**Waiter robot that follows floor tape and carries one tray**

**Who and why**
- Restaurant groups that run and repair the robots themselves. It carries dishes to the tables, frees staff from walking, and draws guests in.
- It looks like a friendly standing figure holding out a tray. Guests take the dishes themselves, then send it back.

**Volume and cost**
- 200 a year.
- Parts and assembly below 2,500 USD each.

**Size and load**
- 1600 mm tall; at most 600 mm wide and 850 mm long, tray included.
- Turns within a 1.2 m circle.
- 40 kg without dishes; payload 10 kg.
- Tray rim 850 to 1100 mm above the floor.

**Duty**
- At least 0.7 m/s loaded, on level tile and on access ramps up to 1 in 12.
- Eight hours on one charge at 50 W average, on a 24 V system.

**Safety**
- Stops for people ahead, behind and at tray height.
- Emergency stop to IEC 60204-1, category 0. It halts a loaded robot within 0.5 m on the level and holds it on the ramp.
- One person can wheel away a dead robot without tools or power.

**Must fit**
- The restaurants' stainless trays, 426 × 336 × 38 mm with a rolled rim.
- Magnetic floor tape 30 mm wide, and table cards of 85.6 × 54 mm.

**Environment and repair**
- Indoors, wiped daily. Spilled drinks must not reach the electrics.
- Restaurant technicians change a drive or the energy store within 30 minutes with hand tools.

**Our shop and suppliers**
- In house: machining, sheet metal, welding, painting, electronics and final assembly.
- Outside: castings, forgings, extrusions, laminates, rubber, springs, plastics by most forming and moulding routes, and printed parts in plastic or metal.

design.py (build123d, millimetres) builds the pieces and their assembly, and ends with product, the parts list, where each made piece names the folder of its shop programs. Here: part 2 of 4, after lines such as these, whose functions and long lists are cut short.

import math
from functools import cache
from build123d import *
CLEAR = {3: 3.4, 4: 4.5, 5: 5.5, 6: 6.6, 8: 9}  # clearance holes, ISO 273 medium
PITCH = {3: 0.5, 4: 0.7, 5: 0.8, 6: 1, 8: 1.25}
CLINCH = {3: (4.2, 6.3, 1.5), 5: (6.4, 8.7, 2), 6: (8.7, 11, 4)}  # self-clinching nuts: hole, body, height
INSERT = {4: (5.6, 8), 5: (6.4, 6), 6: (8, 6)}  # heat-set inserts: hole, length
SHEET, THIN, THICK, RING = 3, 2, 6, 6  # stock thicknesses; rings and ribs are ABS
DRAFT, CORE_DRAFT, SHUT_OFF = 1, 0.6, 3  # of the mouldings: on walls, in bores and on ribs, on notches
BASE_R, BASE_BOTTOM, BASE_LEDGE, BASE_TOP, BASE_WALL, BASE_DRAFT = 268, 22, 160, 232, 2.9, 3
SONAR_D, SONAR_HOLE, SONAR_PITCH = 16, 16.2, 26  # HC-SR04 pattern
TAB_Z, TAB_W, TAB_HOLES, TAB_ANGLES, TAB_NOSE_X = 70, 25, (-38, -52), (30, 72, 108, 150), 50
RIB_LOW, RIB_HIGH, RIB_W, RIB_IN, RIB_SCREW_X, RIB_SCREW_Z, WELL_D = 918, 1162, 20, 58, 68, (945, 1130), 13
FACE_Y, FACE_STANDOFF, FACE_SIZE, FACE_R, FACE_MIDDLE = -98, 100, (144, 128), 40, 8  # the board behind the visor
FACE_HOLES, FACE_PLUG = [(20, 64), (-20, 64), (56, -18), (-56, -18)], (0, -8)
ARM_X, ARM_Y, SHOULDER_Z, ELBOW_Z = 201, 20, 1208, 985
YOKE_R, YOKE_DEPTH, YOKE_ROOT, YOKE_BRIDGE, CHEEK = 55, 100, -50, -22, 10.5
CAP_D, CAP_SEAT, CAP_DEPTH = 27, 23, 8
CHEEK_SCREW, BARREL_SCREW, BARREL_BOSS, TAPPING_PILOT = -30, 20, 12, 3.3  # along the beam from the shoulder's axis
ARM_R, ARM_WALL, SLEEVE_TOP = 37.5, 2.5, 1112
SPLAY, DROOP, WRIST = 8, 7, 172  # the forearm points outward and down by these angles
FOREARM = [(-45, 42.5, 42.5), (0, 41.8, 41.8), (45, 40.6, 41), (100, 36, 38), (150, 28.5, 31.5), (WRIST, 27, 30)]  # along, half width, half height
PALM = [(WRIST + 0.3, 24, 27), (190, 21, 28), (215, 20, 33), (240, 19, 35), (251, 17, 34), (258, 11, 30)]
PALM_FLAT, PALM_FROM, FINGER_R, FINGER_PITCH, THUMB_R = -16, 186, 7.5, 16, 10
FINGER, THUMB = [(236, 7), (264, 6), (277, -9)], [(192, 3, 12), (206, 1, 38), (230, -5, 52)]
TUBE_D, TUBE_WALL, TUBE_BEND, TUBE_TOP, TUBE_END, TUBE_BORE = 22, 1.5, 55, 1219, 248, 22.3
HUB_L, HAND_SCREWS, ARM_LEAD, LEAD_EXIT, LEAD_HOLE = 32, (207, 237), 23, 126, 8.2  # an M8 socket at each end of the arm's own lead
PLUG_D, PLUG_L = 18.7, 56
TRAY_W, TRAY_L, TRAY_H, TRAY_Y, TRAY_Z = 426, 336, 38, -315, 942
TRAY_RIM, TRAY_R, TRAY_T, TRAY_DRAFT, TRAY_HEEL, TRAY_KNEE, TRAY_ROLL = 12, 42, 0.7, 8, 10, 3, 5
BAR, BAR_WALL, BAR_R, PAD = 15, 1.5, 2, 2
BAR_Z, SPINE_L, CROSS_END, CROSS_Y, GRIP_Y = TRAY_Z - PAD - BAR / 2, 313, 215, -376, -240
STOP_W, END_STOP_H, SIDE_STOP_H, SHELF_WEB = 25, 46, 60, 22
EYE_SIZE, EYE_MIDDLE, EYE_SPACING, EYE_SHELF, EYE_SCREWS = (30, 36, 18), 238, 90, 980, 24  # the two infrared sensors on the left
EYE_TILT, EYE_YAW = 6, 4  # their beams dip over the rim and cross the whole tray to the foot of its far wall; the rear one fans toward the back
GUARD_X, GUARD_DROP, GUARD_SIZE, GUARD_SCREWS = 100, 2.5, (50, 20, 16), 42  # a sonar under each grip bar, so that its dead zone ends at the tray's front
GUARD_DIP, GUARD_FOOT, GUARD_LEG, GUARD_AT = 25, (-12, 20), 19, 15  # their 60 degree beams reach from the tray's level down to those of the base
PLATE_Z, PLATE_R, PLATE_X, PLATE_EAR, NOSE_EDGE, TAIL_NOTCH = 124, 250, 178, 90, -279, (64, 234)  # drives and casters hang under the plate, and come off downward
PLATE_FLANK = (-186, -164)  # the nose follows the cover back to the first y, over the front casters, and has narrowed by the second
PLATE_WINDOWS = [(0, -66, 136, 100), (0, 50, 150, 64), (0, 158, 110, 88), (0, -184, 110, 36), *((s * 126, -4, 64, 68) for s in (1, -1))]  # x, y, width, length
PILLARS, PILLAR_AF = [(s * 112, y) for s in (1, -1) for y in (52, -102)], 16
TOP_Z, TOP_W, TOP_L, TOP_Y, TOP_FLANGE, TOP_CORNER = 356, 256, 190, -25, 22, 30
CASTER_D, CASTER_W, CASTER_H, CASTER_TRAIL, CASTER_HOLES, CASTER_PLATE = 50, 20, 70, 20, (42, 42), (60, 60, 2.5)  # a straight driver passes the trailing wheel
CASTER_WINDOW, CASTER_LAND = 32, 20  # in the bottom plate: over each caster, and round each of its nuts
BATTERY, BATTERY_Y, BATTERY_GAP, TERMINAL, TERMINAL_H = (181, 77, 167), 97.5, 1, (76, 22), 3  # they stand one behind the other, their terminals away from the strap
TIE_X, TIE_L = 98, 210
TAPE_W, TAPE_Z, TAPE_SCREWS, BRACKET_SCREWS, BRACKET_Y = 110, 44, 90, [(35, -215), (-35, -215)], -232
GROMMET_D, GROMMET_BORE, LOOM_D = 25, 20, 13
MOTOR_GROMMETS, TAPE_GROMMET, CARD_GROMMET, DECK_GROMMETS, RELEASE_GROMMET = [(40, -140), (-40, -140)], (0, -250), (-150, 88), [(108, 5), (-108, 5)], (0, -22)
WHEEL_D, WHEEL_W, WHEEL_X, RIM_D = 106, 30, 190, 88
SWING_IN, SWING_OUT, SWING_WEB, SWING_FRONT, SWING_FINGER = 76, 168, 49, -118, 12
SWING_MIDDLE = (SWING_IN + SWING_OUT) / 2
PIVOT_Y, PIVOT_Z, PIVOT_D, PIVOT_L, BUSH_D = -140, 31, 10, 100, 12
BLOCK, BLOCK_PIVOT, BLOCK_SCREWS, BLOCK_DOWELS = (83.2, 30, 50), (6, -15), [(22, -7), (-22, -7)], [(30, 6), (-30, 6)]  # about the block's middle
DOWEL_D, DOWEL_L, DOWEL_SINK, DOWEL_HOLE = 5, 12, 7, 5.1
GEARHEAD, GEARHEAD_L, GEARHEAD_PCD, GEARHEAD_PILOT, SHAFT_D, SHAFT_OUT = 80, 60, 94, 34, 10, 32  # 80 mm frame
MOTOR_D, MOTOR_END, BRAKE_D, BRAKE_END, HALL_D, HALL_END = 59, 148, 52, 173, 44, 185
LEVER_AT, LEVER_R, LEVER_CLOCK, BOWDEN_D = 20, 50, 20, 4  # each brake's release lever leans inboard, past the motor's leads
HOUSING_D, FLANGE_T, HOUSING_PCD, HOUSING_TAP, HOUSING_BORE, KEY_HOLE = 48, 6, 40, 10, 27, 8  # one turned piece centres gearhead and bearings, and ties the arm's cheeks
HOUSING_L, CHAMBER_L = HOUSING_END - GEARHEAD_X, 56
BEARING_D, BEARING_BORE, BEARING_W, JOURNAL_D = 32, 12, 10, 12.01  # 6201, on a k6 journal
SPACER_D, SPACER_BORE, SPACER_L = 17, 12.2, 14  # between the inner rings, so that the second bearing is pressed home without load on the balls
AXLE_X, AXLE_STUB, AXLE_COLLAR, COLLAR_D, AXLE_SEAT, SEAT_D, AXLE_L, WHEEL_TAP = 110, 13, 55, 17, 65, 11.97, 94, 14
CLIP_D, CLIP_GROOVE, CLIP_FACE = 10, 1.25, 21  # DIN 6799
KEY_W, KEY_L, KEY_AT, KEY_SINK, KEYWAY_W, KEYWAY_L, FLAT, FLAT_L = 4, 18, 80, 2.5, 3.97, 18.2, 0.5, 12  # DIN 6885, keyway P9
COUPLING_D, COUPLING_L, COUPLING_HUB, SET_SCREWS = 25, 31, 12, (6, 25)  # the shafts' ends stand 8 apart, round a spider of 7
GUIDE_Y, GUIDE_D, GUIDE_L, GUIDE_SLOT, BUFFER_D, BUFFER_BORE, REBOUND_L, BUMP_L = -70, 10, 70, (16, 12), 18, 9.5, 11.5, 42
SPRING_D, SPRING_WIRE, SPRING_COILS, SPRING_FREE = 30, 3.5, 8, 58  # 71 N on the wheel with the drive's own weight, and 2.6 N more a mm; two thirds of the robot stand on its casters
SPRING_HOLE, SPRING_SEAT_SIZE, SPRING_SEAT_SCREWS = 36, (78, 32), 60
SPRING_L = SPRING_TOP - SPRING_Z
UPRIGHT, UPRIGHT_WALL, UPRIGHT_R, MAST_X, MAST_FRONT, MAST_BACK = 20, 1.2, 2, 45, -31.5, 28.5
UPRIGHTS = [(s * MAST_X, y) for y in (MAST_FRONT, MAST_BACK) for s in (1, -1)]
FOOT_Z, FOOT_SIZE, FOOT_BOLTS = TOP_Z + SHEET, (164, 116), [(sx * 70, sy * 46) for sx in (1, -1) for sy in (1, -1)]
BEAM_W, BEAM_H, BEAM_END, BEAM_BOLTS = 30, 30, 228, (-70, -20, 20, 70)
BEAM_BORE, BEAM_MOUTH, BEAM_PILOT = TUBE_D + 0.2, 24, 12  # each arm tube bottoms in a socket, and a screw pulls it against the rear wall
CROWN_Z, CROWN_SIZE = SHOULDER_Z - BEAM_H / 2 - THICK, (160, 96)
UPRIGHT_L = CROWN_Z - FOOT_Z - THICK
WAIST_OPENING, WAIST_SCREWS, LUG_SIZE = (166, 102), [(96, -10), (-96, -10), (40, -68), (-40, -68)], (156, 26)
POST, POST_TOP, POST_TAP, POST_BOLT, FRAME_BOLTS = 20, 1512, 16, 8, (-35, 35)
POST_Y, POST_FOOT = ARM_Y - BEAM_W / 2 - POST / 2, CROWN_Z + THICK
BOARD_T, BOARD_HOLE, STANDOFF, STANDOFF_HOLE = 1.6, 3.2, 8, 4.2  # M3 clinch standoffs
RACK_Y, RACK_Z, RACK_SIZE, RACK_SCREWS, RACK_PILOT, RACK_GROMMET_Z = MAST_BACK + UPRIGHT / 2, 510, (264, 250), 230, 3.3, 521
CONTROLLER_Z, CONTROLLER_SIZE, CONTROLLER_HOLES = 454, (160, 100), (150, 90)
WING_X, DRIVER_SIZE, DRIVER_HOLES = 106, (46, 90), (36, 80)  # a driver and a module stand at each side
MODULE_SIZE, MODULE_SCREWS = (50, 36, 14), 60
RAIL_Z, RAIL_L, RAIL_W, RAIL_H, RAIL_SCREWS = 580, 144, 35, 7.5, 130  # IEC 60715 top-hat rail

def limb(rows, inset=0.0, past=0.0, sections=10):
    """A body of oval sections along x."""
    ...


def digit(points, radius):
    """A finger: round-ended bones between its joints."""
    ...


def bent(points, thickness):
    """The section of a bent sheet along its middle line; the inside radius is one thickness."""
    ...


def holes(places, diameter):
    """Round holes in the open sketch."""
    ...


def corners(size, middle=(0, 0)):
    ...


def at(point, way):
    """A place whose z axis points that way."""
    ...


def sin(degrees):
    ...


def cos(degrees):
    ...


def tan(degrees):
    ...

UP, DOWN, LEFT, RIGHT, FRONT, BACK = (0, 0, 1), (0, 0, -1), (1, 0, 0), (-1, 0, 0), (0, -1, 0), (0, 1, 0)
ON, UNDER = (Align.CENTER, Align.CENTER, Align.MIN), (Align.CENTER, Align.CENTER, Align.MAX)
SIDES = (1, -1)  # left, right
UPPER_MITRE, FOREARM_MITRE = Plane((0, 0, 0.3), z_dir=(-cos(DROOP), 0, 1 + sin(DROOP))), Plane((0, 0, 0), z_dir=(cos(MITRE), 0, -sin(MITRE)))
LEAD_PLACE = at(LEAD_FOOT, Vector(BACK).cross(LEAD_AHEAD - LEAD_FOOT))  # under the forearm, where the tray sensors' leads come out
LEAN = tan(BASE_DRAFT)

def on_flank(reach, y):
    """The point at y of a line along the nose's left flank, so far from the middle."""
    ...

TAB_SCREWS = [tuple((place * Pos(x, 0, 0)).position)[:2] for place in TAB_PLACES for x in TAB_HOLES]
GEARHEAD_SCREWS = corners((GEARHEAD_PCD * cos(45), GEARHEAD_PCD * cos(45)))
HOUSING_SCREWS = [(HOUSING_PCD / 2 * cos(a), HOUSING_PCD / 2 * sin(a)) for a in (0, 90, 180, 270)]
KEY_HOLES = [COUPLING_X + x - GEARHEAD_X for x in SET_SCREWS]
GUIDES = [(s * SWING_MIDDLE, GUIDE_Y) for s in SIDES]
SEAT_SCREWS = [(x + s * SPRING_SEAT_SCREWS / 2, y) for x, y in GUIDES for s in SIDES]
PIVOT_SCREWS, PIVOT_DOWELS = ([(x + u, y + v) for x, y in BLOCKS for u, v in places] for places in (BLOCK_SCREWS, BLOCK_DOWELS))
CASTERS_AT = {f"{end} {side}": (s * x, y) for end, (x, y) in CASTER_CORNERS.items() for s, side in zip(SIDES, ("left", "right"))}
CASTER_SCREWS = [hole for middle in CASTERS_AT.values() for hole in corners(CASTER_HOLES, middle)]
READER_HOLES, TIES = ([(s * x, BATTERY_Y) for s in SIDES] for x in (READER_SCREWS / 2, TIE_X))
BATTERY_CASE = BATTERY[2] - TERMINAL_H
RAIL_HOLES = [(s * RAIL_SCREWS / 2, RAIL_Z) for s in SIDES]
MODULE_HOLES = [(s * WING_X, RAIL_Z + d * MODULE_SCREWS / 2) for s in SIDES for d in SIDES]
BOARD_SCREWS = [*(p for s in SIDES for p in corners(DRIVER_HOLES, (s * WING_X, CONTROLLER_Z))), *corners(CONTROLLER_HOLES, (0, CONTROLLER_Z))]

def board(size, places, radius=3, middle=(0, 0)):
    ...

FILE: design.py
def make_face_board():
    return board(FACE_SIZE, FACE_HOLES, FACE_R, (0, FACE_MIDDLE))


def make_controller_board():
    return board(CONTROLLER_SIZE, corners(CONTROLLER_HOLES))


def make_driver_board():
    return board(DRIVER_SIZE, corners(DRIVER_HOLES))


# ---------------------------------------------------------------- Arms

def drafted(corner, opposite, height, draft):
    """A block on z = 0 that narrows upward."""
    with BuildPart(mode=Mode.PRIVATE) as block:
        with BuildSketch(Plane.XY.offset(-1)):
            with Locations(corner):
                Rectangle(opposite[0] - corner[0], opposite[1] - corner[1], align=(Align.MIN, Align.MIN))
        extrude(amount=height + 1, taper=draft)
    return block.part


def beam_notch():
    """Passes the shoulder beam, and the leads under it."""
    return drafted((-150, -BEAM_H / 2 - 14), (YOKE_ROOT + 15, BEAM_H / 2 + 1.2), BEAM_W / 2 + 0.4, SHUT_OFF)


def barrel_room():
    """What the yoke leaves open between its cheeks, outboard of the bridge above and of the root below."""
    return [drafted(corner, (150, top), YOKE_DEPTH / 2 - CHEEK, SHUT_OFF) for corner, top in (((YOKE_BRIDGE, -150), 150), ((-ARM_R - 2, -149), 0))]


def yoke_body(inset=0.0):
    """Half a shoulder yoke, solid, on its seam: x points away from the torso and y up."""
    with BuildPart() as body:
        with BuildSketch() as outline:
            Circle(YOKE_R - inset)
            split(bisect_by=Plane.YZ)
            Rectangle(-YOKE_ROOT - inset, 2 * (YOKE_R - inset), align=(Align.MAX, Align.CENTER))
            fillet(outline.vertices().group_by(Axis.X)[0], 8 - inset)
        extrude(amount=YOKE_DEPTH / 2 - inset, taper=DRAFT)
        fillet(body.edges().group_by(Axis.Z)[-1], 4 - inset)
    return body.part


def cap_well(grow=0.0):
    return Pos(0, 0, YOKE_DEPTH / 2 - CAP_DEPTH - grow) * Solid.make_cone(CAP_SEAT / 2 + grow - 0.15, CAP_SEAT / 2 + grow, CAP_DEPTH)


def make_yoke_a():
    """The front of the left yoke, and the back of the right."""
    inside = YOKE_DEPTH / 2 - CHEEK
    with BuildPart() as yoke:
        add(yoke_body())
        add([yoke_body(ARM_WALL), beam_notch(), *barrel_room()], mode=Mode.SUBTRACT)
        add(cap_well(ARM_WALL))
        add(cap_well(), mode=Mode.SUBTRACT)
        with Locations((CHEEK_SCREW, 0, inside)):
            Cone(3.9, 4.1, CHEEK - 1, align=ON)
        with Locations((0, 0, inside), (CHEEK_SCREW, 0, inside)):
            Cylinder(CLEAR[4] / 2, CHEEK, align=ON, mode=Mode.SUBTRACT)
    return yoke.part


def make_yoke_b():
    with BuildPart() as yoke:
        add(make_yoke_a())
        mirror(about=Plane.YZ, mode=Mode.REPLACE)
    return yoke.part


def barrel_body(inset=0.0, run_on=0.0):
    """Half of the white drum between the cheeks, with the top of the upper arm; solid."""
    stub = SHOULDER_Z - SLEEVE_TOP + run_on
    with BuildPart() as body:
        with BuildSketch():
            Circle(YOKE_R - inset)
            split(bisect_by=Plane.YZ.offset(YOKE_ROOT + ARM_WALL + 0.6 + inset))
        extrude(amount=YOKE_DEPTH / 2 - CHEEK - 0.05 - inset, taper=DRAFT)
        with Locations(at((0, 0, 0), FRONT)):
            Cylinder(ARM_R - inset, stub, align=ON)
        split(bisect_by=Plane.XY)
        split(bisect_by=Plane((0, -stub, 0), z_dir=(0, 1, -tan(CORE_DRAFT))))
    return body.part


def make_barrel_a():
    """Two pillars stand on the shoulder beam: one for its own screw, one for the screw that holds the yoke too."""
    face, foot = YOKE_DEPTH / 2 - CHEEK, BEAM_W / 2 + 0.05
    with BuildPart() as barrel:
        add(barrel_body())
        add([barrel_body(ARM_WALL, 5), beam_notch()], mode=Mode.SUBTRACT)
        with Locations((CHEEK_SCREW, 0, foot), (BARREL_SCREW, 0, foot)):
            Cone(4.1, 4.4, face - foot - 1, align=ON)
            Cone(CLEAR[4] / 2 + 0.3, CLEAR[4] / 2 + 0.3 - 30 * tan(CORE_DRAFT), 30, align=ON, mode=Mode.SUBTRACT)
        with Locations((0, 0, face - BARREL_BOSS)):
            Cone(4.1, 4.3, BARREL_BOSS - 1, align=ON)
            Cylinder(TAPPING_PILOT / 2, BARREL_BOSS, align=ON, mode=Mode.SUBTRACT)
    return barrel.part


def make_barrel_b():
    with BuildPart() as barrel:
        add(make_barrel_a())
        mirror(about=Plane.YZ, mode=Mode.REPLACE)
    return barrel.part


def make_shoulder_cap():
    seat = CAP_SEAT / 2 - 0.05
    with BuildPart() as cap:
        with BuildSketch(Plane.XZ):
            with BuildLine():
                skirt = Polyline((0, 1.5), (6, 1.1), (seat - 1.8, 0.5), (seat - 1.6, -5), (seat - 0.5, -5), (seat - 0.1, -4.5), (seat, 0), (CAP_D / 2, 0), (CAP_D / 2, 1.2))
                TangentArc((0, 3.5), skirt @ 1, tangent=(1, 0))
                Line((0, 3.5), skirt @ 0)
            make_face()
        revolve(axis=Axis.Z)
    return cap.part


def tube_hub(place, within):
    """A hub with four ribs, standing on a limb's end wall; it is bonded on the arm tube."""
    with BuildPart(mode=Mode.PRIVATE) as hub:
        with Locations(place):
            Cone(TUBE_BORE / 2 + 2.3, TUBE_BORE / 2 + 2.3 - HUB_L * tan(CORE_DRAFT), HUB_L, align=ON)
        for turn in (45, 135):
            with BuildSketch(Plane(place)):
                Rectangle(100, 1.9, rotation=turn)
            extrude(amount=HUB_L - 2, taper=CORE_DRAFT)
        add(within, mode=Mode.INTERSECT)
    return hub.part


def tube_seat(place):
    return place * Pos(0, 0, -ARM_WALL) * Solid.make_cone(TUBE_BORE / 2 - 0.1, TUBE_BORE / 2 - 0.1 + 50 * tan(CORE_DRAFT), 50)


def upper_arm_body(inset=0.0):
    """In the elbow's upright frame, solid, and running on past the elbow."""
    length = SLEEVE_TOP - ELBOW_Z + 2 * ARM_R
    return at((0, 0, SLEEVE_TOP - ELBOW_Z - 0.2 - inset), DOWN) * Solid.make_cone(ARM_R - inset, ARM_R - inset + length * tan(DRAFT), length)


def make_upper_arm():
    end = Plane((0, 0, SLEEVE_TOP - ELBOW_Z - 1.2), x_dir=LEFT, z_dir=DOWN).location
    with BuildPart() as arm:
        add(upper_arm_body())
        add(upper_arm_body(ARM_WALL), mode=Mode.SUBTRACT)
        split(bisect_by=UPPER_MITRE)
        add(tube_hub(end, upper_arm_body(0.5)))
        add(tube_seat(end), mode=Mode.SUBTRACT)
        with Locations(end * Pos(-ARM_LEAD, 0, 0)):
            Cylinder(LEAD_HOLE / 2, 4 * ARM_WALL, mode=Mode.SUBTRACT)
    return arm.part


def forearm_body(inset=0.0):
    return limb(FOREARM, inset, past=1).split(Plane((WRIST - inset, 0, 0), z_dir=RIGHT))


def forearm_shell():
    """As moulded."""
    end = Plane((WRIST - 1, 0, 0), x_dir=BACK, z_dir=RIGHT).location
    with BuildPart() as arm:
        add(forearm_body())
        add(forearm_body(ARM_WALL), mode=Mode.SUBTRACT)
        split(bisect_by=FOREARM_MITRE)
        add(tube_hub(end, forearm_body(0.5)))
        add(tube_seat(end), mode=Mode.SUBTRACT)
    return arm.part


def make_forearm():
    with BuildPart() as arm:
        add(forearm_shell())
        with Locations(LEAD_PLACE):
            Cylinder(LEAD_HOLE / 2, 12, mode=Mode.SUBTRACT)
    return arm.part


def make_left_hand():
    """In the forearm's frame, the palm facing the tray; hollow round a sleeve for the arm tube, and open at the wrist."""
    with BuildPart() as hand:
        add(limb(PALM))
        for k, short in enumerate((2, 0, 2, 7)):
            z = (1.5 - k) * FINGER_PITCH
            add(digit([(x - short, y, z) for x, y in FINGER], FINGER_R))
        add(digit(THUMB, THUMB_R))
        with BuildPart(mode=Mode.SUBTRACT):
            add(limb(PALM[:-1], 2, past=1))
            with Locations(at((WRIST + 20, 0, 0), LEFT)):
                Cylinder(TUBE_BORE / 2 + 2, 120, align=ON, mode=Mode.SUBTRACT)
            for reach, height in ((PALM_FLAT + 2, 140), (-4, 14)):
                with Locations((PALM_FROM - 2, reach, 0)):
                    Box(120, 30, height, align=(Align.MIN, Align.MAX, Align.CENTER), mode=Mode.SUBTRACT)
        with Locations((PALM_FROM, PALM_FLAT, 0)):
            Box(120, 30, 140, align=(Align.MIN, Align.MAX, Align.CENTER), mode=Mode.SUBTRACT)
        with Locations(at((TUBE_END + 1, 0, 0), RIGHT)):
            Cylinder(TUBE_BORE / 2, 120, align=ON, mode=Mode.SUBTRACT)
        with Locations(*(at((x, 0, 0), FRONT) for x in HAND_SCREWS)):
            Cylinder(CLEAR[5] / 2, 30, align=ON, mode=Mode.SUBTRACT)
    return hand.part


def make_right_hand():
    with BuildPart() as hand:
        add(make_left_hand().mirror(Plane.XZ))
    return hand.part


def tube_holes(side):
    """Where each hole enters the arm tube, which way it runs, its diameter and its depth."""
    along, bolt, r = Vector(cos(DROOP), 0, -sin(DROOP)), Vector(cos(SPLAY), -side * sin(SPLAY), 0), TUBE_D / 2
    return [(Vector(0, 0, SHOULDER_Z - ELBOW_Z) - bolt * r, bolt, CLEAR[5], 6), *((along * x - Vector(0, side * r, 0), Vector(0, side, 0), CLEAR[5], 6) for x in HAND_SCREWS)]


def arm_tube(side):
    with BuildPart() as tube:
        with BuildLine(Plane.XZ) as path:
            FilletPolyline((0, TUBE_TOP - ELBOW_Z), (0, 0), (TUBE_END * cos(DROOP), -TUBE_END * sin(DROOP)), radius=TUBE_BEND)
        with BuildSketch(Plane.XY.offset(TUBE_TOP - ELBOW_Z)):
            Circle(TUBE_D / 2)
            Circle(TUBE_D / 2 - TUBE_WALL, mode=Mode.SUBTRACT)
        sweep(path=path.line)
        for point, way, diameter, depth in tube_holes(side):
            with Locations(at(point - way, way)):
                Cylinder(diameter / 2, depth, align=ON, mode=Mode.SUBTRACT)
    return tube.part


def make_left_arm_tube():
    return arm_tube(1)


def make_right_arm_tube():
    return arm_tube(-1)


def make_tube_plug():
    """In both ends of an arm tube."""
    with BuildPart() as plug:
        Cylinder(PLUG_D / 2, PLUG_L, align=ON)
        chamfer(plug.edges().filter_by(GeomType.CIRCLE), 1)
        with Locations(*((0, 0, TUBE_END - x) for x in HAND_SCREWS)):
            Cylinder(2.5, 2 * PLUG_D, rotation=(90, 0, 0), mode=Mode.SUBTRACT)
    return plug.part


# ---------------------------------------------------------------- Tray and carrier

def tray_line(inset=0.0):
    """Corners of the tray's section from the floor to the end of the rolled rim, measured from the centre of a plan corner, with their radii; inset is below the top face."""
    wall, slant, roll = TRAY_R - TRAY_RIM, tan(TRAY_DRAFT), TRAY_ROLL / 2 - 0.2 - inset
    shift, low = inset * tan(45 - TRAY_DRAFT / 2), TRAY_H - TRAY_ROLL + inset
    return [((0, TRAY_T - inset), 0), ((wall - (TRAY_H - TRAY_T) * slant + shift, TRAY_T - inset), TRAY_HEEL + inset), ((wall + shift, TRAY_H - inset), TRAY_KNEE + TRAY_T - inset),
            ((TRAY_R - inset, TRAY_H - inset), roll), ((TRAY_R - inset, low), roll), ((TRAY_R - TRAY_ROLL, low), 0)]


def pan(line):
    """A section with rounded corners, run round the tray's plan."""
    section = Face(Wire.make_polygon([p for p, _ in line]))
    for point, radius in line:
        if radius:
            section = section.fillet_2d(radius, [section.vertices().sort_by_distance(Vector(point))[0]])
    half_w, half_l, heights = TRAY_W / 2 - TRAY_R, TRAY_L / 2 - TRAY_R, [p[1] for p, _ in line if p[0] == 0]
    with BuildPart() as part:
        with Locations((0, 0, min(heights))):
            Box(2 * half_w, 2 * half_l, max(heights) - min(heights), align=ON)
        for k, (x, y) in enumerate(((half_w, half_l), (-half_w, half_l), (-half_w, -half_l), (half_w, -half_l))):
            start = Pos(x, y, 0) * Rot(0, 0, 90 * k) * Rot(90, 0, 0) * section
            revolve(start, Axis((x, y, 0), UP), 90)
            extrude(start, amount=2 * (half_w if k % 2 else half_l), dir=(sin(90 * k), -cos(90 * k), 0))
    return part.part


def make_tray():
    return pan(tray_line(TRAY_T) + tray_line()[::-1])


def box_tube(width, height, wall, radius, length):
    """Along x from 0."""
    with BuildPart() as tube:
        with BuildSketch(Plane.YZ):
            RectangleRounded(width, height, radius)
            RectangleRounded(width - 2 * wall, height - 2 * wall, radius - wall, mode=Mode.SUBTRACT)
        extrude(amount=length)
    return tube.part


GRIP_L = ARM_X + (ARM_Y - GRIP_Y) * tan(SPLAY) + (PALM_FLAT - SHEET) / cos(SPLAY) - BAR / 2


def make_spine():
    return box_tube(BAR, BAR, BAR_WALL, BAR_R, SPINE_L)


def make_cross_bar():
    return box_tube(BAR, BAR, BAR_WALL, BAR_R, CROSS_END - BAR / 2)


def make_grip_bar():
    with BuildPart() as bar:
        add(box_tube(BAR, BAR, BAR_WALL, BAR_R, GRIP_L + BAR))
        split(bisect_by=Plane((GRIP_L, 0, 0), z_dir=(-cos(SPLAY), -sin(SPLAY), 0)))
    return bar.part


def make_hand_plate():
    with BuildPart() as plate:
        with BuildSketch() as outline:
            Polygon((HAND_SCREWS[0] - 11, 12), (HAND_SCREWS[0] - 11, -12), (232, -12), (250, -34), (282, -32), (276, 12), align=None)
            fillet(outline.vertices(), 5)
            holes([(x, 0) for x in HAND_SCREWS], CLEAR[5])
        extrude(amount=SHEET)
    return plate.part


def tray_stop(height):
    with BuildPart() as stop:
        with BuildSketch() as outline:
            Rectangle(STOP_W, height + 2, align=(Align.CENTER, Align.MIN))
            fillet(outline.vertices(), 3)
        extrude(amount=SHEET)
    return stop.part


def make_end_stop():
    return tray_stop(END_STOP_H)


def make_side_stop():
    return tray_stop(SIDE_STOP_H)


GUARD_PLACE = Pos(0, GUARD_FOOT[1], -SHEET / 2) * Rot(90 + GUARD_DIP, 0, 0) * Pos(0, -GUARD_AT, SHEET / 2)  # on the bracket


def make_sonar_bracket():
    """From the underside of a grip bar; its leg leans back, and aims the sonar ahead and down."""
    front, knee = GUARD_FOOT
    with BuildPart() as bracket:
        with BuildSketch(Plane.YZ):
            add(bent([(front, -SHEET / 2), (knee, -SHEET / 2), (knee + GUARD_LEG * sin(GUARD_DIP), -SHEET / 2 - GUARD_LEG * cos(GUARD_DIP))], SHEET))
        extrude(amount=GUARD_SIZE[0] / 2 + 2, both=True)
        fillet(bracket.edges().filter_by(Axis.Z).group_by(Axis.Y)[0], 3)
        with Locations(GUARD_PLACE * Pos(0, GUARD_DROP, 0)), GridLocations(GUARD_SCREWS, 0, 2, 1):
            Cylinder(CLEAR[3] / 2, 3 * SHEET, mode=Mode.SUBTRACT)
    return bracket.part


EYE_PLACES = [Pos(EYE_MIDDLE - CROSS_END, y, EYE_SHELF - BAR_Z) * Rot(0, -EYE_TILT, -yaw) for y, yaw in ((0, 0), (EYE_SPACING, EYE_YAW))]  # on the shelf


def make_sensor_shelf():
    """An angle on one leg, from the end of the left cross bar, at the level of its axis; it is the tray's left stop too."""
    top, (width, length, _) = EYE_SHELF - BAR_Z, EYE_SIZE
    foot, front, back, leg = -BAR / 2 - 2, -length / 2, EYE_SPACING + length / 2, STOP_W / 2
    tip = (EYE_PLACES[0] * Pos(width / 2 - 2, 0, -SHEET / 2)).position
    with BuildPart() as shelf:
        with BuildSketch(Plane.XZ.offset(-front)):
            add(bent([(SHEET / 2, foot), (SHEET / 2, tip.Z - (tip.X - SHEET / 2) * tan(EYE_TILT)), (tip.X, tip.Z)], SHEET))
        extrude(amount=front - back)
        with BuildSketch(Plane.YZ) as side:
            Polygon((-leg, foot), (leg, foot), (leg, top - SHELF_WEB), (back, top - SHELF_WEB), (back, top + 9), (front, top + 9), (front, top - SHELF_WEB), align=None)
            fillet(side.vertices(), 4)
        extrude(amount=2 * width, mode=Mode.INTERSECT)
        fillet(shelf.edges().filter_by(EYE_PLACES[0].z_axis).group_by(Axis.X)[-1], 5)
        with Locations(*(place * Pos(2, 0, 0) for place in EYE_PLACES)):
            Cylinder(3.5, 3 * SHEET, mode=Mode.SUBTRACT)
            with GridLocations(0, EYE_SCREWS, 1, 2):
                Cylinder(CLEAR[3] / 2, 3 * SHEET, mode=Mode.SUBTRACT)
    return shelf.part


def flat_pad(length, width, thickness):
    with BuildPart() as pad:
        with BuildSketch():
            RectangleRounded(length, width, 2)
        extrude(amount=thickness)
    return pad.part


def make_tray_pad():
    return flat_pad(60, 12, PAD)


# ---------------------------------------------------------------- Chassis

def make_bottom_plate():
    half = [on_flank(PLATE_R, NOSE_EDGE), on_flank(PLATE_R, PLATE_FLANK[0]), (PLATE_X, PLATE_FLANK[1]), (PLATE_X, PLATE_EAR)]
    with BuildPart() as plate:
        with BuildSketch() as outline:
            Circle(PLATE_R)
            split(bisect_by=Plane((0, PLATE_EAR, 0), z_dir=BACK))
            Polygon(*half, *((-x, y) for x, y in half[::-1]), align=None)
            with Locations((0, TAIL_NOTCH[1])):
                Rectangle(TAIL_NOTCH[0], 40, align=(Align.CENTER, Align.MIN), mode=Mode.SUBTRACT)  # passes the rear sonar
            fillet([v for v in outline.vertices() if v.Y < 0], 10)
            fillet([v for v in outline.vertices() if v.Y > 0], 6)
            with Locations(*(hole for hole in CASTER_SCREWS if hole[1] > 0)):
                Circle(CASTER_LAND / 2)
            for x, y, width, length in PLATE_WINDOWS:
                with Locations((x, y)):
                    RectangleRounded(width, length, 14, mode=Mode.SUBTRACT)
            holes(CASTERS_AT.values(), CASTER_WINDOW)
            holes([*MOTOR_GROMMETS, TAPE_GROMMET, CARD_GROMMET], GROMMET_D)
            holes(GUIDES, SPRING_HOLE)
            holes(PILLARS, CLEAR[8])
            holes([*CASTER_SCREWS, *PIVOT_SCREWS, *SEAT_SCREWS], CLINCH[6][0])
            holes(PIVOT_DOWELS, DOWEL_HOLE)
            holes(TIES, CLEAR[6])
            holes([*TAB_SCREWS, *BRACKET_SCREWS], CLEAR[5])
            holes(READER_HOLES, 4)
        extrude(amount=THICK)
    return plate.part


def make_cover_tab():
    """From the screw hole in its outer face, x pointing outward."""
    top = PLATE_Z - TAB_Z - SHEET / 2
    leg = lambda z: (-SHEET / 2 / cos(BASE_DRAFT) - z * LEAN, z)
    with BuildPart() as tab:
        with BuildSketch(Plane.XZ):
            add(bent([leg(-10), leg(top), (TAB_HOLES[1] - 9, top)], SHEET))
        extrude(amount=TAB_W / 2, both=True)
        Cylinder(CLINCH[5][0] / 2, 3 * SHEET, rotation=(0, 90 - BASE_DRAFT, 0), mode=Mode.SUBTRACT)
        with Locations(*((x, 0, top) for x in TAB_HOLES)):
            Cylinder(CLEAR[5] / 2, 2 * SHEET, mode=Mode.SUBTRACT)
    return tab.part


def make_tape_bracket():
    """Aluminium, to leave the tape's field alone; from the underside of the bottom plate, on the inner face of its leg."""
    drop = TAPE_Z - PLATE_Z
    with BuildPart() as bracket:
        with BuildSketch(Plane.YZ):
            add(bent([(-SHEET / 2, drop - 16), (-SHEET / 2, -SHEET / 2), (27, -SHEET / 2)], SHEET))
        extrude(amount=TAPE_W / 2, both=True)
        with Locations(*((x, y - BRACKET_Y, 0) for x, y in BRACKET_SCREWS)):
            Cylinder(CLEAR[5] / 2, 3 * SHEET, mode=Mode.SUBTRACT)
        with BuildSketch(Plane.XZ):
            with Locations((0, drop)), GridLocations(TAPE_SCREWS, 0, 2, 1):
                SlotOverall(16, CLEAR[4], rotation=90)
        extrude(amount=SHEET, mode=Mode.SUBTRACT)
    return bracket.part


def tapped_bar(length, thread, depth, hexagon=0.0, diameter=0.0):
    with BuildPart() as bar:
        with BuildSketch():
            RegularPolygon(hexagon / 2, 6, major_radius=False) if hexagon else Circle(diameter / 2)
        extrude(amount=length)
        with Locations(at((0, 0, 0), UP), at((0, 0, length), DOWN)):
            add(tapped_hole(thread, depth), mode=Mode.SUBTRACT)
    return bar.part


def tapped_hole(thread, depth):
    """Along +z: the thread, three pitches of tap drill below it, and the drill's point."""
    core, floor = round(thread - PITCH[thread], 1) / 2, depth + 3 * PITCH[thread]
    with BuildPart(mode=Mode.PRIVATE) as hole:
        with BuildSketch(Plane.XZ):
            Polygon((0, 0), (thread / 2, 0), (thread / 2, depth), (core, depth), (core, floor), (0, floor + core * tan(31)), align=None)
        revolve(axis=Axis.Z)
    return hole.part


def drilled_hole(diameter, depth):
    """Along +z, with the drill's point."""
    with BuildPart(mode=Mode.PRIVATE) as hole:
        with BuildSketch(Plane.XZ):
            Polygon((0, 0), (diameter / 2, 0), (diameter / 2, depth), (0, depth + diameter / 2 * tan(31)), align=None)
        revolve(axis=Axis.Z)
    return hole.part


PILLAR_TAP, GUIDE_TAP, UPPER_PILLAR_L = 20, 12, TOP_Z - PLATE_Z - THICK


def make_upper_pillar():
    return tapped_bar(UPPER_PILLAR_L, 8, PILLAR_TAP, hexagon=PILLAR_AF)


def make_guide_rod():
    return tapped_bar(GUIDE_L, 5, GUIDE_TAP, diameter=GUIDE_D)


def make_spring_seat():
    with BuildPart() as seat:
        with BuildSketch():
            RectangleRounded(*SPRING_SEAT_SIZE, 10)
            holes([(0, 0)], CLEAR[5])
            holes([(s * SPRING_SEAT_SCREWS / 2, 0) for s in SIDES], CLEAR[6])
        extrude(amount=THICK)
    return seat.part


def make_top_deck():
    with BuildPart() as deck:
        with BuildSketch():
            RectangleRounded(TOP_W, TOP_L, 16)
        extrude(amount=SHEET)
        for plane, half, run in ((Plane.XZ, TOP_W / 2, TOP_L / 2), (Plane.YZ, TOP_L / 2, TOP_W / 2)):
            for s in SIDES:
                with BuildSketch(plane):
                    add(bent([(s * (half - 1), SHEET / 2), (s * (half + 2.5 * SHEET), SHEET / 2), (s * (half + 2.5 * SHEET), SHEET - TOP_FLANGE)], SHEET))
                extrude(amount=run - TOP_CORNER, both=True)
        with BuildSketch():
            for places, diameter in ((PILLARS, CLEAR[8]), (FOOT_BOLTS, CLINCH[6][0]), ([*DECK_GROMMETS, RELEASE_GROMMET], GROMMET_D)):
                with Locations(*((x, y - TOP_Y) for x, y in places)):
                    Circle(diameter / 2)
        extrude(amount=SHEET, mode=Mode.SUBTRACT)
    return deck.part


def make_battery_tray():
    half = BATTERY[1] + BATTERY_GAP + THIN + THIN / 2
    with BuildPart() as tray:
        with BuildSketch(Plane.YZ):
            add(bent([(-half, 22), (-half, THIN / 2), (half, THIN / 2), (half, 22)], THIN))
        extrude(amount=BATTERY[0] / 2, both=True)
        with BuildSketch():
            SlotOverall(2 * TIE_X + 20, 20)
        extrude(amount=THIN)
        with BuildSketch():
            with GridLocations(2 * TIE_X, 0, 2, 1):
                Circle(CLEAR[6] / 2)
            with GridLocations(80, 0, 2, 1):
                RectangleRounded(60, 120, 10)
        extrude(amount=THIN, mode=Mode.SUBTRACT)
    return tray.part


def make_battery_strap():
    with BuildPart() as strap:
        with BuildSketch():
            SlotOverall(2 * TIE_X + 20, 24)
            holes([(s * TIE_X, 0) for s in SIDES], CLEAR[6])
        extrude(amount=SHEET)
    return strap.part


def make_battery_pad():
    return flat_pad(BATTERY[0] - 5, 22, SHEET)

# ---------------------------------------------------------------- Wheel drive

def make_swing_arm():
    """The left one; its pivot lies ahead of the wheel. The bearing housing is screwed to both cheeks, and closes the channel against twist."""
    inner, outer, web = SWING_IN + SHEET / 2, SWING_OUT - SHEET / 2, SWING_WEB + SHEET / 2
    low, wide, tip, finger = -GEARHEAD / 2 - 2, GEARHEAD / 2 + 3, PIVOT_Y - SWING_FINGER, PIVOT_Z + SWING_FINGER
    with BuildPart() as arm:
        with BuildSketch(Plane.XZ):
            add(bent([(inner, low), (inner, web), (outer, web), (outer, low)], SHEET))
        extrude(amount=200, both=True)
        with BuildSketch(Plane.YZ) as side:
            Polygon((SWING_FRONT, 70), (SWING_FRONT, finger), (tip, finger), (tip, PIVOT_Z - SWING_FINGER), (-wide, 10), (-wide, low), (wide, low), (wide, 70), align=None)
            fillet([v for v in side.vertices() if v.X != SWING_FRONT], 6)
            fillet(side.vertices().sort_by_distance((SWING_FRONT, finger, 0))[0], 2)
            holes([(PIVOT_Y, PIVOT_Z)], BUSH_D)
        extrude(amount=200, mode=Mode.INTERSECT)
        with BuildSketch(Plane.YZ.offset(SWING_IN)):
            Circle(HOUSING_D / 2 + 0.3)
            with Locations(*GEARHEAD_SCREWS):
                Circle(CLEAR[5] / 2)
        extrude(amount=SHEET, mode=Mode.SUBTRACT)
        with BuildSketch(Plane.YZ.offset(SWING_OUT)):
            Circle(HOUSING_BORE / 2)  # its rim keeps the outer bearing in
            with Locations(*GEARHEAD_SCREWS):
                Circle(5)  # the driver reaches the gearhead's screws through these
            with Locations(*HOUSING_SCREWS):
                Circle(CLEAR[4] / 2 + 0.25)  # play for the tolerance of the bends
        extrude(amount=-SHEET, mode=Mode.SUBTRACT)
        with BuildSketch(Plane.XY.offset(SWING_WEB)):
            with Locations((SWING_MIDDLE, GUIDE_Y)):
                SlotOverall(*GUIDE_SLOT, rotation=90)
            with Locations((SWING_MIDDLE, -8)):
                RectangleRounded(56, 72, 14)
        extrude(amount=SHEET, mode=Mode.SUBTRACT)
    return arm.part


def make_right_swing_arm():
    with BuildPart() as arm:
        add(make_swing_arm().mirror(Plane.YZ))
    return arm.part


def make_pivot_block():
    """One reamed bore takes the pin for both bushes; two dowels set the wheel's direction."""
    length, width, height = BLOCK
    with BuildPart() as block:
        Box(length, width, height)
        with Locations((0, *BLOCK_PIVOT)):
            Cylinder(PIVOT_D / 2, length, rotation=(0, 90, 0), mode=Mode.SUBTRACT)
        with Locations(at((0, *BLOCK_PIVOT), FRONT)):
            Cylinder(3, width, align=ON, mode=Mode.SUBTRACT)  # M6 set screw
        with Locations((0, 0, height / 2)):
            with Locations(*BLOCK_SCREWS):
                Hole(CLEAR[6] / 2)
            with Locations(*BLOCK_DOWELS):
                add(drilled_hole(DOWEL_D, DOWEL_SINK + 1).mirror(Plane.XY), mode=Mode.SUBTRACT)
    return block.part


def make_bearing_housing():
    """From the gearhead's face; x points to the floor. The coupling's chamber centres the gearhead's pilot, in line with both bearings."""
    floor, pilot = HOUSING_L - 2 * BEARING_W - SPACER_L, GEARHEAD_PILOT / 2
    with BuildPart() as housing:
        Box(GEARHEAD, GEARHEAD, FLANGE_T, align=ON)
        Cylinder(HOUSING_D / 2, HOUSING_L, align=ON)
        chamfer(housing.edges().group_by(Axis.Z)[-1], 0.5)
        with BuildSketch(Plane.XZ):
            Polygon((0, 0), (pilot + 0.5, 0), (pilot, 0.5), (pilot, CHAMBER_L), (HOUSING_BORE / 2, CHAMBER_L), (HOUSING_BORE / 2, floor), (BEARING_D / 2, floor),
                    (BEARING_D / 2, HOUSING_L - 0.5), (BEARING_D / 2 + 0.5, HOUSING_L), (0, HOUSING_L), align=None)
        revolve(axis=Axis.Z, mode=Mode.SUBTRACT)
        with Locations(*GEARHEAD_SCREWS):
            Cylinder(CLEAR[5] / 2, FLANGE_T, align=ON, mode=Mode.SUBTRACT)
        with Locations(*(at((x, y, HOUSING_L), DOWN) for x, y in HOUSING_SCREWS)):
            add(tapped_hole(4, HOUSING_TAP), mode=Mode.SUBTRACT)
        with Locations(*(at((0, 0, z), LEFT) for z in KEY_HOLES)):
            Cylinder(KEY_HOLE / 2, HOUSING_D, align=ON, mode=Mode.SUBTRACT)  # the coupling's set screws go in through these
    return housing.part


def ring(outside, bore, length):
    with BuildPart() as part:
        with BuildSketch():
            Circle(outside / 2)
            Circle(bore / 2, mode=Mode.SUBTRACT)
        extrude(amount=length)
    return part.part


def make_bearing_spacer():
    return ring(SPACER_D, SPACER_BORE, SPACER_L)


def make_axle():
    """From the coupling's end; flat and keyway face +x."""
    stub, journal, collar, seat = SHAFT_D / 2 - 0.01, JOURNAL_D / 2, COLLAR_D / 2, SEAT_D / 2
    with BuildPart() as axle:
        with BuildSketch(Plane.XZ):
            Polygon((0, 0), (stub - 0.5, 0), (stub, 0.5), (stub, AXLE_STUB), (journal - 0.5, AXLE_STUB), (journal, AXLE_STUB + 0.5), (journal, CLIP_FACE - CLIP_GROOVE),
                    (CLIP_D / 2, CLIP_FACE - CLIP_GROOVE), (CLIP_D / 2, CLIP_FACE), (journal, CLIP_FACE), (journal, AXLE_COLLAR), (collar, AXLE_COLLAR), (collar, AXLE_SEAT),
                    (seat, AXLE_SEAT), (seat, AXLE_L - 0.5), (seat - 0.5, AXLE_L), (0, AXLE_L), align=None)
        revolve(axis=Axis.Z)
        with Locations(at((0, 0, AXLE_L), DOWN)):
            add(tapped_hole(5, WHEEL_TAP), mode=Mode.SUBTRACT)
        with Locations((SHAFT_D / 2 - FLAT, 0, 0)):
            Box(2, SHAFT_D, FLAT_L, align=(Align.MIN, Align.CENTER, Align.MIN), mode=Mode.SUBTRACT)
        with BuildSketch(Plane.YZ.offset(BEARING_BORE / 2 - KEY_SINK)):
            with Locations((0, KEY_AT)):
                SlotOverall(KEYWAY_L, KEYWAY_W, rotation=90)
        extrude(amount=KEY_W, mode=Mode.SUBTRACT)
    return axle.part


def make_spring():
    return ring(SPRING_D, SPRING_D - 2 * SPRING_WIRE, SPRING_L)


def make_rebound_buffer():
    return ring(BUFFER_D, BUFFER_BORE, REBOUND_L)


def make_bump_buffer():
    return ring(BUFFER_D, BUFFER_BORE, BUMP_L)


# ---------------------------------------------------------------- Mast

def make_mast_foot():
    with BuildPart() as foot:
        with BuildSketch():
            RectangleRounded(*FOOT_SIZE, 10)
            RectangleRounded(54, 80, 10, mode=Mode.SUBTRACT)
            with GridLocations(FOOT_SIZE[0], 0, 2, 1):
                RectangleRounded(40, 62, 12, mode=Mode.SUBTRACT)
            holes(FOOT_BOLTS, CLEAR[6])
        extrude(amount=THICK)
    return foot.part


RACK_HOLES = [RACK_Z + s * RACK_SCREWS / 2 - FOOT_Z - THICK for s in SIDES]


def make_upright():
    """Along x; the rack's screw holes vent the tube for welding."""
    with BuildPart() as upright:
        add(box_tube(UPRIGHT, UPRIGHT, UPRIGHT_WALL, UPRIGHT_R, UPRIGHT_L))
        with Locations(*((x, 0, 0) for x in RACK_HOLES)):
            Cylinder(RACK_PILOT / 2, UPRIGHT, align=ON, mode=Mode.SUBTRACT)
    return upright.part


def make_waist_plate():
    with BuildPart() as plate:
        with BuildSketch() as outline:
            Polygon((50, -80), (108, -22), (108, 2), (68, 50), (-68, 50), (-108, 2), (-108, -22), (-50, -80), align=None)
            fillet(outline.vertices(), 10)
            with Locations(*UPRIGHTS):
                RectangleRounded(UPRIGHT + 0.3, UPRIGHT + 0.3, UPRIGHT_R, mode=Mode.SUBTRACT)
            holes([(0, 0)], GROMMET_D)
            holes(WAIST_SCREWS, CLINCH[5][0])
        extrude(amount=SHEET)
    return plate.part


def make_torso_lug():
    with BuildPart() as lug:
        with BuildSketch():
            RectangleRounded(*LUG_SIZE, 6)
            holes([(s * RIB_SCREW_X, 0) for s in SIDES], CLEAR[5])
        extrude(amount=SHEET)
    return lug.part


def make_mast_crown():
    with BuildPart() as crown:
        with BuildSketch():
            RectangleRounded(*CROWN_SIZE, 8)
            with Locations(*((s * CROWN_SIZE[0] / 2, -CROWN_SIZE[1] / 2) for s in SIDES)):
                Rectangle(40, 90, mode=Mode.SUBTRACT)
            with Locations((0, -CROWN_SIZE[1] / 2)):
                RectangleRounded(56, 48, 8, mode=Mode.SUBTRACT)
            holes([(x, ARM_Y) for x in BEAM_BOLTS], 6)
            holes([(0, POST_Y)], CLEAR[8])
        extrude(amount=THICK)
    return crown.part


SOCKET_DEPTH = TUBE_TOP - SHOULDER_Z + BEAM_H / 2
SHELL_SCREWS = [s * (ARM_X + x) for x in (CHEEK_SCREW, BARREL_SCREW) for s in SIDES]


def make_shoulder_beam():
    with BuildPart() as beam:
        Box(2 * BEAM_END, BEAM_W, BEAM_H)
        with Locations(*((s * ARM_X, 0, -BEAM_H / 2) for s in SIDES)):
            add(drilled_hole(BEAM_BORE, SOCKET_DEPTH), mode=Mode.SUBTRACT)
            Cylinder(BEAM_PILOT / 2, BEAM_H, align=ON, mode=Mode.SUBTRACT)
            Cone(BEAM_MOUTH / 2, 0, BEAM_MOUTH / 2, align=ON, mode=Mode.SUBTRACT)
        with Locations(*(at((s * ARM_X, 0, 0), BACK) for s in SIDES)):
            Cylinder(CLEAR[5] / 2, BEAM_W, align=ON, mode=Mode.SUBTRACT)
        with Locations(*((x, 0, 0) for x in BEAM_BOLTS)):
            Cylinder(CLEAR[6] / 2, BEAM_H, mode=Mode.SUBTRACT)
        for places, diameter in (([(x, 0, 0) for x in SHELL_SCREWS], 4), ([(0, 0, POST_BOLT)], CLEAR[5])):
            with Locations(*places):
                Cylinder(diameter / 2, BEAM_W, rotation=(90, 0, 0), mode=Mode.SUBTRACT)
    return beam.part


def make_board_rack():
    with BuildPart() as rack:
        with BuildSketch():
            RectangleRounded(*RACK_SIZE, 8)
            holes(corners((2 * MAST_X, RACK_SCREWS)), 4.8)
            with Locations((0, CONTROLLER_Z - RACK_Z)):
                RectangleRounded(120, 64, 10, mode=Mode.SUBTRACT)
            for places, diameter in ((BOARD_SCREWS, STANDOFF_HOLE), (MODULE_HOLES, CLINCH[3][0]), (RAIL_HOLES, CLEAR[4]), ([(0, RACK_GROMMET_Z)], GROMMET_D)):
                holes([(x, z - RACK_Z) for x, z in places], diameter)
        extrude(amount=THIN)
    return rack.part


# ---------------------------------------------------------------- Bought parts

def turned(*profile, socket=None):
    """A round part from its half section; socket: across flats, from z, to z."""
    with BuildPart() as part:
        with BuildSketch(Plane.XZ):
            Polygon(*profile, align=None)
        revolve(axis=Axis.Z)
        if socket:
            with BuildSketch(Plane.XY.offset(socket[1])):
                RegularPolygon(socket[0] / 2, 6, major_radius=False)
            extrude(amount=socket[2] - socket[1], mode=Mode.SUBTRACT)
    return part.part


def shank(d, length):
    return (0, -length), (d / 2 - 0.12 * d, -length), (d / 2, 0.12 * d - length), (d / 2, 0)


@cache
def cap_screw(d, length):
    head, key = {3: (5.5, 2.5), 4: (7, 3), 5: (8.5, 4), 6: (10, 5), 8: (13, 6)}[d]
    return turned(*shank(d, length), (head / 2, 0), (head / 2, 0.9 * d), (head / 2 - 0.1 * d, d), (0, d), socket=(key, 0.45 * d, d))


@cache
def button_screw(d, length):
    head, key = {3: (5.7, 2), 4: (7.6, 2.5), 5: (9.5, 3), 6: (10.5, 4)}[d]
    high = 0.55 * d
    return turned(*shank(d, length), (head / 2, 0), (head / 2, 0.15 * high), (0.42 * head, 0.55 * high), (0.26 * head, high), (0, high), socket=(key, 0.35 * high, high))


def cross_head(shaft, d, head, high):
    with BuildPart() as screw:
        add(turned(*shaft, (head / 2, 0), (head / 2, 0.55 * high), (0.33 * head, high), (0, high)))
        with Locations((0, 0, high)), PolarLocations(0, 2, angular_range=180):
            Box(0.55 * head, 0.2 * d, high, mode=Mode.SUBTRACT)
    return screw.part


@cache
def tapping_screw(d, length):
    return cross_head(((0, -length), (0.1 * d, -length), (d / 2, 0.8 * d - length), (d / 2, 0)), d, 1.9 * d, 0.83 * d)


@cache
def pan_screw(d, length):
    return cross_head(shank(d, length), d, 2 * d, 0.78 * d)


def dowel(d, length):
    return turned((0, 0), (0.4 * d, 0), (d / 2, 0.1 * d), (d / 2, length - 0.1 * d), (0.4 * d, length), (0, length))


def make_wing_nut():
    with BuildPart() as nut:
        Cone(6, 4.8, 7.8, align=ON)
        with BuildSketch(Plane.XZ):
            Polygon((4, 2.8), (6, 2.8), (15, 11), (15, 13.8), (10, 15.6), (4, 7), align=None)
            mirror(about=Plane.YZ)
        extrude(amount=1.2, both=True)
        Cylinder(3, 40, mode=Mode.SUBTRACT)
    return nut.part


@cache
def set_screw(d, length):
    return turned(*shank(d, length), (0, 0), socket=(d / 2, -0.4 * length, 0))


@cache
def stud(d, length):
    return turned(*shank(d, length), (0, 0))


@cache
def hex_nut(d, flats, high, collar=0.0):
    with BuildPart() as nut:
        with BuildSketch():
            RegularPolygon(flats / 2, 6, major_radius=False)
        extrude(amount=high)
        if collar:
            Cylinder(0.45 * flats, high + collar, align=ON)
        Cylinder(d / 2, 4 * high, mode=Mode.SUBTRACT)
    return nut.part


def lock_nut(d):
    return hex_nut(d, *{4: (7, 3.2, 1.8), 5: (8, 4.7, 1.5), 6: (10, 5.2, 1.8)}[d])


@cache
def washer(d):
    return ring(*{4: (9, 4.3, 0.8), 5: (10, 5.3, 1), 6: (12, 6.4, 1.6)}[d])


@cache
def insert(d):
    """At the size of its hole; the knurl that melts into the wall is left off"""
    hole, length = INSERT[d]
    return turned((d / 2, -length), (hole / 2 - 0.1, -length), (hole / 2, -length / 2), (hole / 2, 0), (d / 2, 0))


@cache
def flanged(bore, outside, length, flange, thickness):
    """A sleeve below z = 0 with a flange above it."""
    return turned((bore / 2, -length), (outside / 2, -length), (outside / 2, 0), (flange / 2, 0), (flange / 2, thickness), (bore / 2, thickness))


def clinch_nut(d):
    hole, body, height = CLINCH[d]
    return flanged(d, hole, 0.9, body, height)


def rubber_grommet(bore, hole, groove):
    """From the outer face of the wall that it sits in."""
    inside, neck, lip = bore / 2, hole / 2, hole / 2 + 1.5
    return turned((inside, -groove - 2), (neck - 0.5, -groove - 2), (neck + 0.7, -groove), (neck, -groove), (neck, 0), (lip, 0), (lip, 1), (lip - 1, 2), (inside, 2))


def snap_grommet(sheet):
    """A snap bushing: four barbed fingers catch under the sheet."""
    bore, outside, low = GROMMET_BORE / 2, GROMMET_D / 2 - 0.05, -sheet - 5
    with BuildPart() as grommet:
        add(turned((outside - 1.2, low), (outside - 0.3, low), (outside + 0.55, -sheet - 0.8), (outside + 0.55, -sheet - 0.1), (outside, -sheet - 0.1), (outside, 0), (outside + 2, 0),
                   (outside + 2, 1.5), (bore, 1.5), (bore, 0), (outside - 1.2, 0)))
        with PolarLocations(0, 2, angular_range=180):
            Box(2 * GROMMET_D, 2.5, 2 - low, align=UNDER, mode=Mode.SUBTRACT)
    return grommet.part


def make_clip():
    with BuildPart() as clip:
        with BuildSketch():
            Circle(10)
            Circle(CLIP_D / 2, mode=Mode.SUBTRACT)
            Polygon((0, -4.5), (4, -4.5), (12, -7), (12, 7), (4, 4.5), (0, 4.5), align=None, mode=Mode.SUBTRACT)
        extrude(amount=1.2)
    return clip.part


def make_key():
    with BuildPart() as key:
        with BuildSketch():
            SlotOverall(KEY_L, KEY_W)
        extrude(amount=KEY_W)
    return key.part


def make_gearmotor():
    """From the middle of its flange; z along the output shaft, the motor along -y."""
    with BuildPart() as motor:
        with BuildSketch():
            RectangleRounded(GEARHEAD, GEARHEAD, 4)
        extrude(amount=-GEARHEAD_L)
        Cylinder(GEARHEAD_PILOT / 2 - 0.01, 2, align=ON)
        with Locations(at((0, 0, -GEARHEAD_L / 2), FRONT)):
            Cylinder(MOTOR_D / 2, MOTOR_END, align=ON)
        with Locations((0, 0, 2)):
            Hole(SHAFT_D / 2 + 0.05, 32)
        with Locations(*GEARHEAD_SCREWS):
            Hole(2.5, 14)
    return motor.part


def make_gearmotor_shaft():
    with BuildPart() as shaft:
        with Locations((0, 0, -29.9)):
            Cylinder(SHAFT_D / 2 - 0.01, SHAFT_OUT + 29.9, align=ON)
        with Locations((SHAFT_D / 2 - FLAT, 0, SHAFT_OUT)):
            Box(2, SHAFT_D, 25, align=(Align.MIN, Align.CENTER, Align.MAX), mode=Mode.SUBTRACT)
    return shaft.part


def make_brake():
    """From the motor's tail, with the encoder's cap behind it; a lug on +y takes the sheath of the release cable."""
    with BuildPart() as brake:
        for diameter, end in ((BRAKE_D, BRAKE_END), (HALL_D, HALL_END)):
            Cylinder(diameter / 2, end - MOTOR_END, align=ON)
        with BuildSketch():
            with Locations((0, LEVER_R / 2)):
                SlotCenterToCenter(LEVER_R, 12, rotation=90)
            holes([(0, LEVER_R)], BOWDEN_D + 0.2)
        extrude(amount=3)
        with Locations((0, 0, LEVER_AT)):
            Cylinder(2, BRAKE_D + 10, rotation=(0, 90, 0))
    return brake.part


def make_brake_lever():
    """About its pivots: a stirrup over the brake, which draws the armature off the disc."""
    inside = BRAKE_D / 2 + 2
    with BuildPart() as lever:
        with BuildSketch():
            for radius, mode in ((inside + 2, Mode.ADD), (inside, Mode.SUBTRACT)):
                with Locations((0, -radius)):
                    SlotCenterToCenter(2 * radius, 2 * radius, rotation=90, mode=mode)
            split(bisect_by=Plane((0, -5, 0), z_dir=BACK))
        extrude(amount=4, both=True)
        with Locations((0, inside + 1, 0)):
            Box(10, LEVER_R + 4 - inside, 3, align=(Align.CENTER, Align.MIN, Align.CENTER))
        Cylinder(2.04, 2 * BRAKE_D, rotation=(0, 90, 0), mode=Mode.SUBTRACT)
    return lever.part


def make_coupling():
    """Its two hubs and the solid spider between them as one body"""
    with BuildPart() as coupling:
        add(ring(COUPLING_D, SHAFT_D, COUPLING_L))
        with Locations((0, 0, COUPLING_HUB)):
            Cylinder(SHAFT_D, COUPLING_L - 2 * COUPLING_HUB, align=ON)
            add(ring(COUPLING_D + 1, COUPLING_D - 1.5, COUPLING_L - 2 * COUPLING_HUB), mode=Mode.SUBTRACT)
        with Locations(*(at((0, 0, z), LEFT) for z in SET_SCREWS)):
            Cylinder(2.5, COUPLING_D, align=ON, mode=Mode.SUBTRACT)
    return coupling.part


def make_wheel_hub():
    with BuildPart() as hub:
        add(turned((6, 0), (13, 0), (14, 10), (RIM_D / 2 - 5, 10), (RIM_D / 2 - 4, 0), (RIM_D / 2, 0), (RIM_D / 2, WHEEL_W), (RIM_D / 2 - 4, WHEEL_W),
                   (RIM_D / 2 - 5, 16), (14, 16), (13, WHEEL_W), (6, WHEEL_W)))
        Box(BEARING_BORE / 2 + 1.8, KEY_W + 0.03, WHEEL_W, align=(Align.MIN, Align.CENTER, Align.MIN), mode=Mode.SUBTRACT)
    return hub.part


def make_tyre():
    with BuildPart() as tyre:
        add(ring(WHEEL_D, RIM_D, WHEEL_W))
        fillet(tyre.edges().filter_by(GeomType.CIRCLE).sort_by(SortBy.RADIUS)[-2:], 4)
    return tyre.part


def make_caster_plate():
    """From the middle of its top face."""
    with BuildPart() as plate:
        with BuildSketch():
            RectangleRounded(*CASTER_PLATE[:2], 6)
            holes(corners(CASTER_HOLES), CLEAR[6])
        extrude(amount=-CASTER_PLATE[2])
        Cylinder(18, 6, align=UNDER)
        Cylinder(5, 12, align=UNDER)
    return plate.part


CASTER_DROP = CASTER_H - CASTER_D / 2


def make_caster_fork():
    with BuildPart() as fork:
        with Locations((0, 0, -6.05)):
            Cylinder(20, 10, align=UNDER)
        Cylinder(5.05, 12.05, align=UNDER, mode=Mode.SUBTRACT)
        for x in (CASTER_W / 2 + 1.5, -CASTER_W / 2 - 3.5):
            with BuildSketch(Plane.YZ.offset(x)) as leg:
                Polygon((-14, -12), (CASTER_TRAIL - 6, -CASTER_DROP - 8), (CASTER_TRAIL + 10, -CASTER_DROP - 8), (14, -12), align=None)
                fillet(leg.vertices().group_by(Axis.Y)[0], 6)
            extrude(amount=2, dir=LEFT)
        with Locations((0, CASTER_TRAIL, -CASTER_DROP)):
            Cylinder(3, CASTER_W + 11, rotation=(0, 90, 0))
    return fork.part


def make_caster_wheel():
    with BuildPart() as wheel:
        Cylinder(CASTER_D / 2, CASTER_W)
        fillet(wheel.edges().filter_by(GeomType.CIRCLE), 6)
        Cylinder(8, CASTER_W + 2.8)
        Hole(3.04)
    return wheel.part


def make_battery():
    length, width, height = BATTERY
    with BuildPart() as battery:
        with BuildSketch():
            RectangleRounded(length, width, 4)
        extrude(amount=BATTERY_CASE)
        with Locations(*((s * TERMINAL[0], TERMINAL[1], height) for s in SIDES)):
            Cylinder(6, 2 * TERMINAL_H, align=UNDER)
            Hole(2.5, 12)
    return battery.part


def make_terminal_bolt():
    with BuildPart() as bolt:
        add(stud(5, 10))
        with BuildSketch():
            RegularPolygon(4, 6, major_radius=False)
        extrude(amount=3.5)
    return bolt.part


def make_ring_lug():
    with BuildPart() as lug:
        add(ring(10, 5.3, 1))
        with Locations((8, 0, 0)):
            Box(8, 5, 1, align=ON)
        with Locations((15, 0, 2.5)):
            Cylinder(2.8, 9, rotation=(0, 90, 0))
    return lug.part


def make_terminal_boot():
    """From the top of the battery's post, which it grips; it covers bolt and lug."""
    with BuildPart() as boot:
        for radius, width, top, mode in ((7.5, 10, 7.5, Mode.ADD), (5.9, 7, 6, Mode.SUBTRACT)):
            with Locations((0, 0, -TERMINAL_H)):
                Cylinder(radius, top + TERMINAL_H, align=ON, mode=mode)
                Box(19.5, width, top + TERMINAL_H - 0.5, align=(Align.MIN, Align.CENTER, Align.MIN), mode=mode)
    return boot.part


def lump(size, radius):
    """A small moulded unit that stands on z = 0."""
    with BuildPart() as unit:
        with BuildSketch():
            RectangleRounded(*size[:2], radius)
        extrude(amount=size[2])
    return unit.part


def make_lead_clip():
    """Its sticky face on z = 0; the leads run along y."""
    with BuildPart() as clip:
        add(lump((14, 20, 1.5), 2))
        Box(12, 8, 12, align=ON)
        with Locations((0, 0, 6)):
            Cylinder(4.2, 8, rotation=(90, 0, 0), mode=Mode.SUBTRACT)
            Box(1.5, 8, 6, align=ON, mode=Mode.SUBTRACT)
    return clip.part


def make_arm_socket():
    """From the face of its flange, which lies inside the shell."""
    return turned((0, -6), (3.5, -6), (3.5, -2), (5.5, -2), (5.5, 0), (4, 0), (4, 9), (3, 9), (3, 5), (0, 5))


def case(size, radius, screws, hole):
    """A small unit in a case that stands on z = 0, with two holes through it."""
    with BuildPart() as unit:
        with BuildSketch():
            RectangleRounded(*size[:2], radius)
            holes([(s * screws / 2, 0) for s in SIDES], hole)
        extrude(amount=size[2])
    return unit.part


def make_module():
    with BuildPart() as module:
        add(case((MODULE_SCREWS + 9, 12, 2), 3, MODULE_SCREWS, CLEAR[3]))
        Box(*MODULE_SIZE, align=ON)
    return module.part


def make_sonar():
    """From the outer face of the cover."""
    with BuildPart() as sonar:
        with Locations((0, 0, -12)):
            Box(45, 20, BOARD_T, align=UNDER)
            Box(12, 6, 8, align=UNDER)
        with GridLocations(SONAR_PITCH, 0, 2, 1):
            Cylinder(SONAR_D / 2, 12, align=UNDER)
            Hole(SONAR_D / 2 - 1.5, 1.5)
    return sonar.part


def make_tray_sonar():
    """In a closed case, from its back."""
    with BuildPart() as sonar:
        add(lump(GUARD_SIZE, 3))
        with Locations((0, 0, GUARD_SIZE[2])), GridLocations(SONAR_PITCH - 4, 0, 2, 1):
            Hole(SONAR_D / 2, 1.5)
        with Locations((0, GUARD_DROP, 0)), GridLocations(GUARD_SCREWS, 0, 2, 1):
            Cylinder(1.5, 8, align=ON, mode=Mode.SUBTRACT)
    return sonar.part


def make_tray_sensor():
    """Its window faces -x, across the tray."""
    width, length, height = EYE_SIZE
    with BuildPart() as sensor:
        with BuildSketch():
            RectangleRounded(width, length, 6)
        extrude(amount=height)
        fillet(sensor.edges().group_by(Axis.Z)[-1], 4)
        with BuildSketch(Plane.YZ.offset(-width / 2)):
            with Locations((0, height / 2 - 1)):
                SlotOverall(20, 8)
        extrude(amount=1.5, mode=Mode.SUBTRACT)
        with Locations((2, 0, 0)), GridLocations(0, EYE_SCREWS, 1, 2):
            Cylinder(1.5, 8, align=ON, mode=Mode.SUBTRACT)
    return sensor.part


def make_rail():
    with BuildPart() as rail:
        with BuildSketch(Plane.YZ):
            half = [(13.5, 0), (13.5, RAIL_H - 1), (RAIL_W / 2, RAIL_H - 1), (RAIL_W / 2, RAIL_H), (12.5, RAIL_H), (12.5, 1)]
            Polygon(*half, *((-y, z) for y, z in half[::-1]), align=None)
        extrude(amount=RAIL_L / 2, both=True)
        with GridLocations(RAIL_SCREWS, 0, 2, 1):
            Cylinder(CLEAR[4] / 2, 4, mode=Mode.SUBTRACT)
    return rail.part
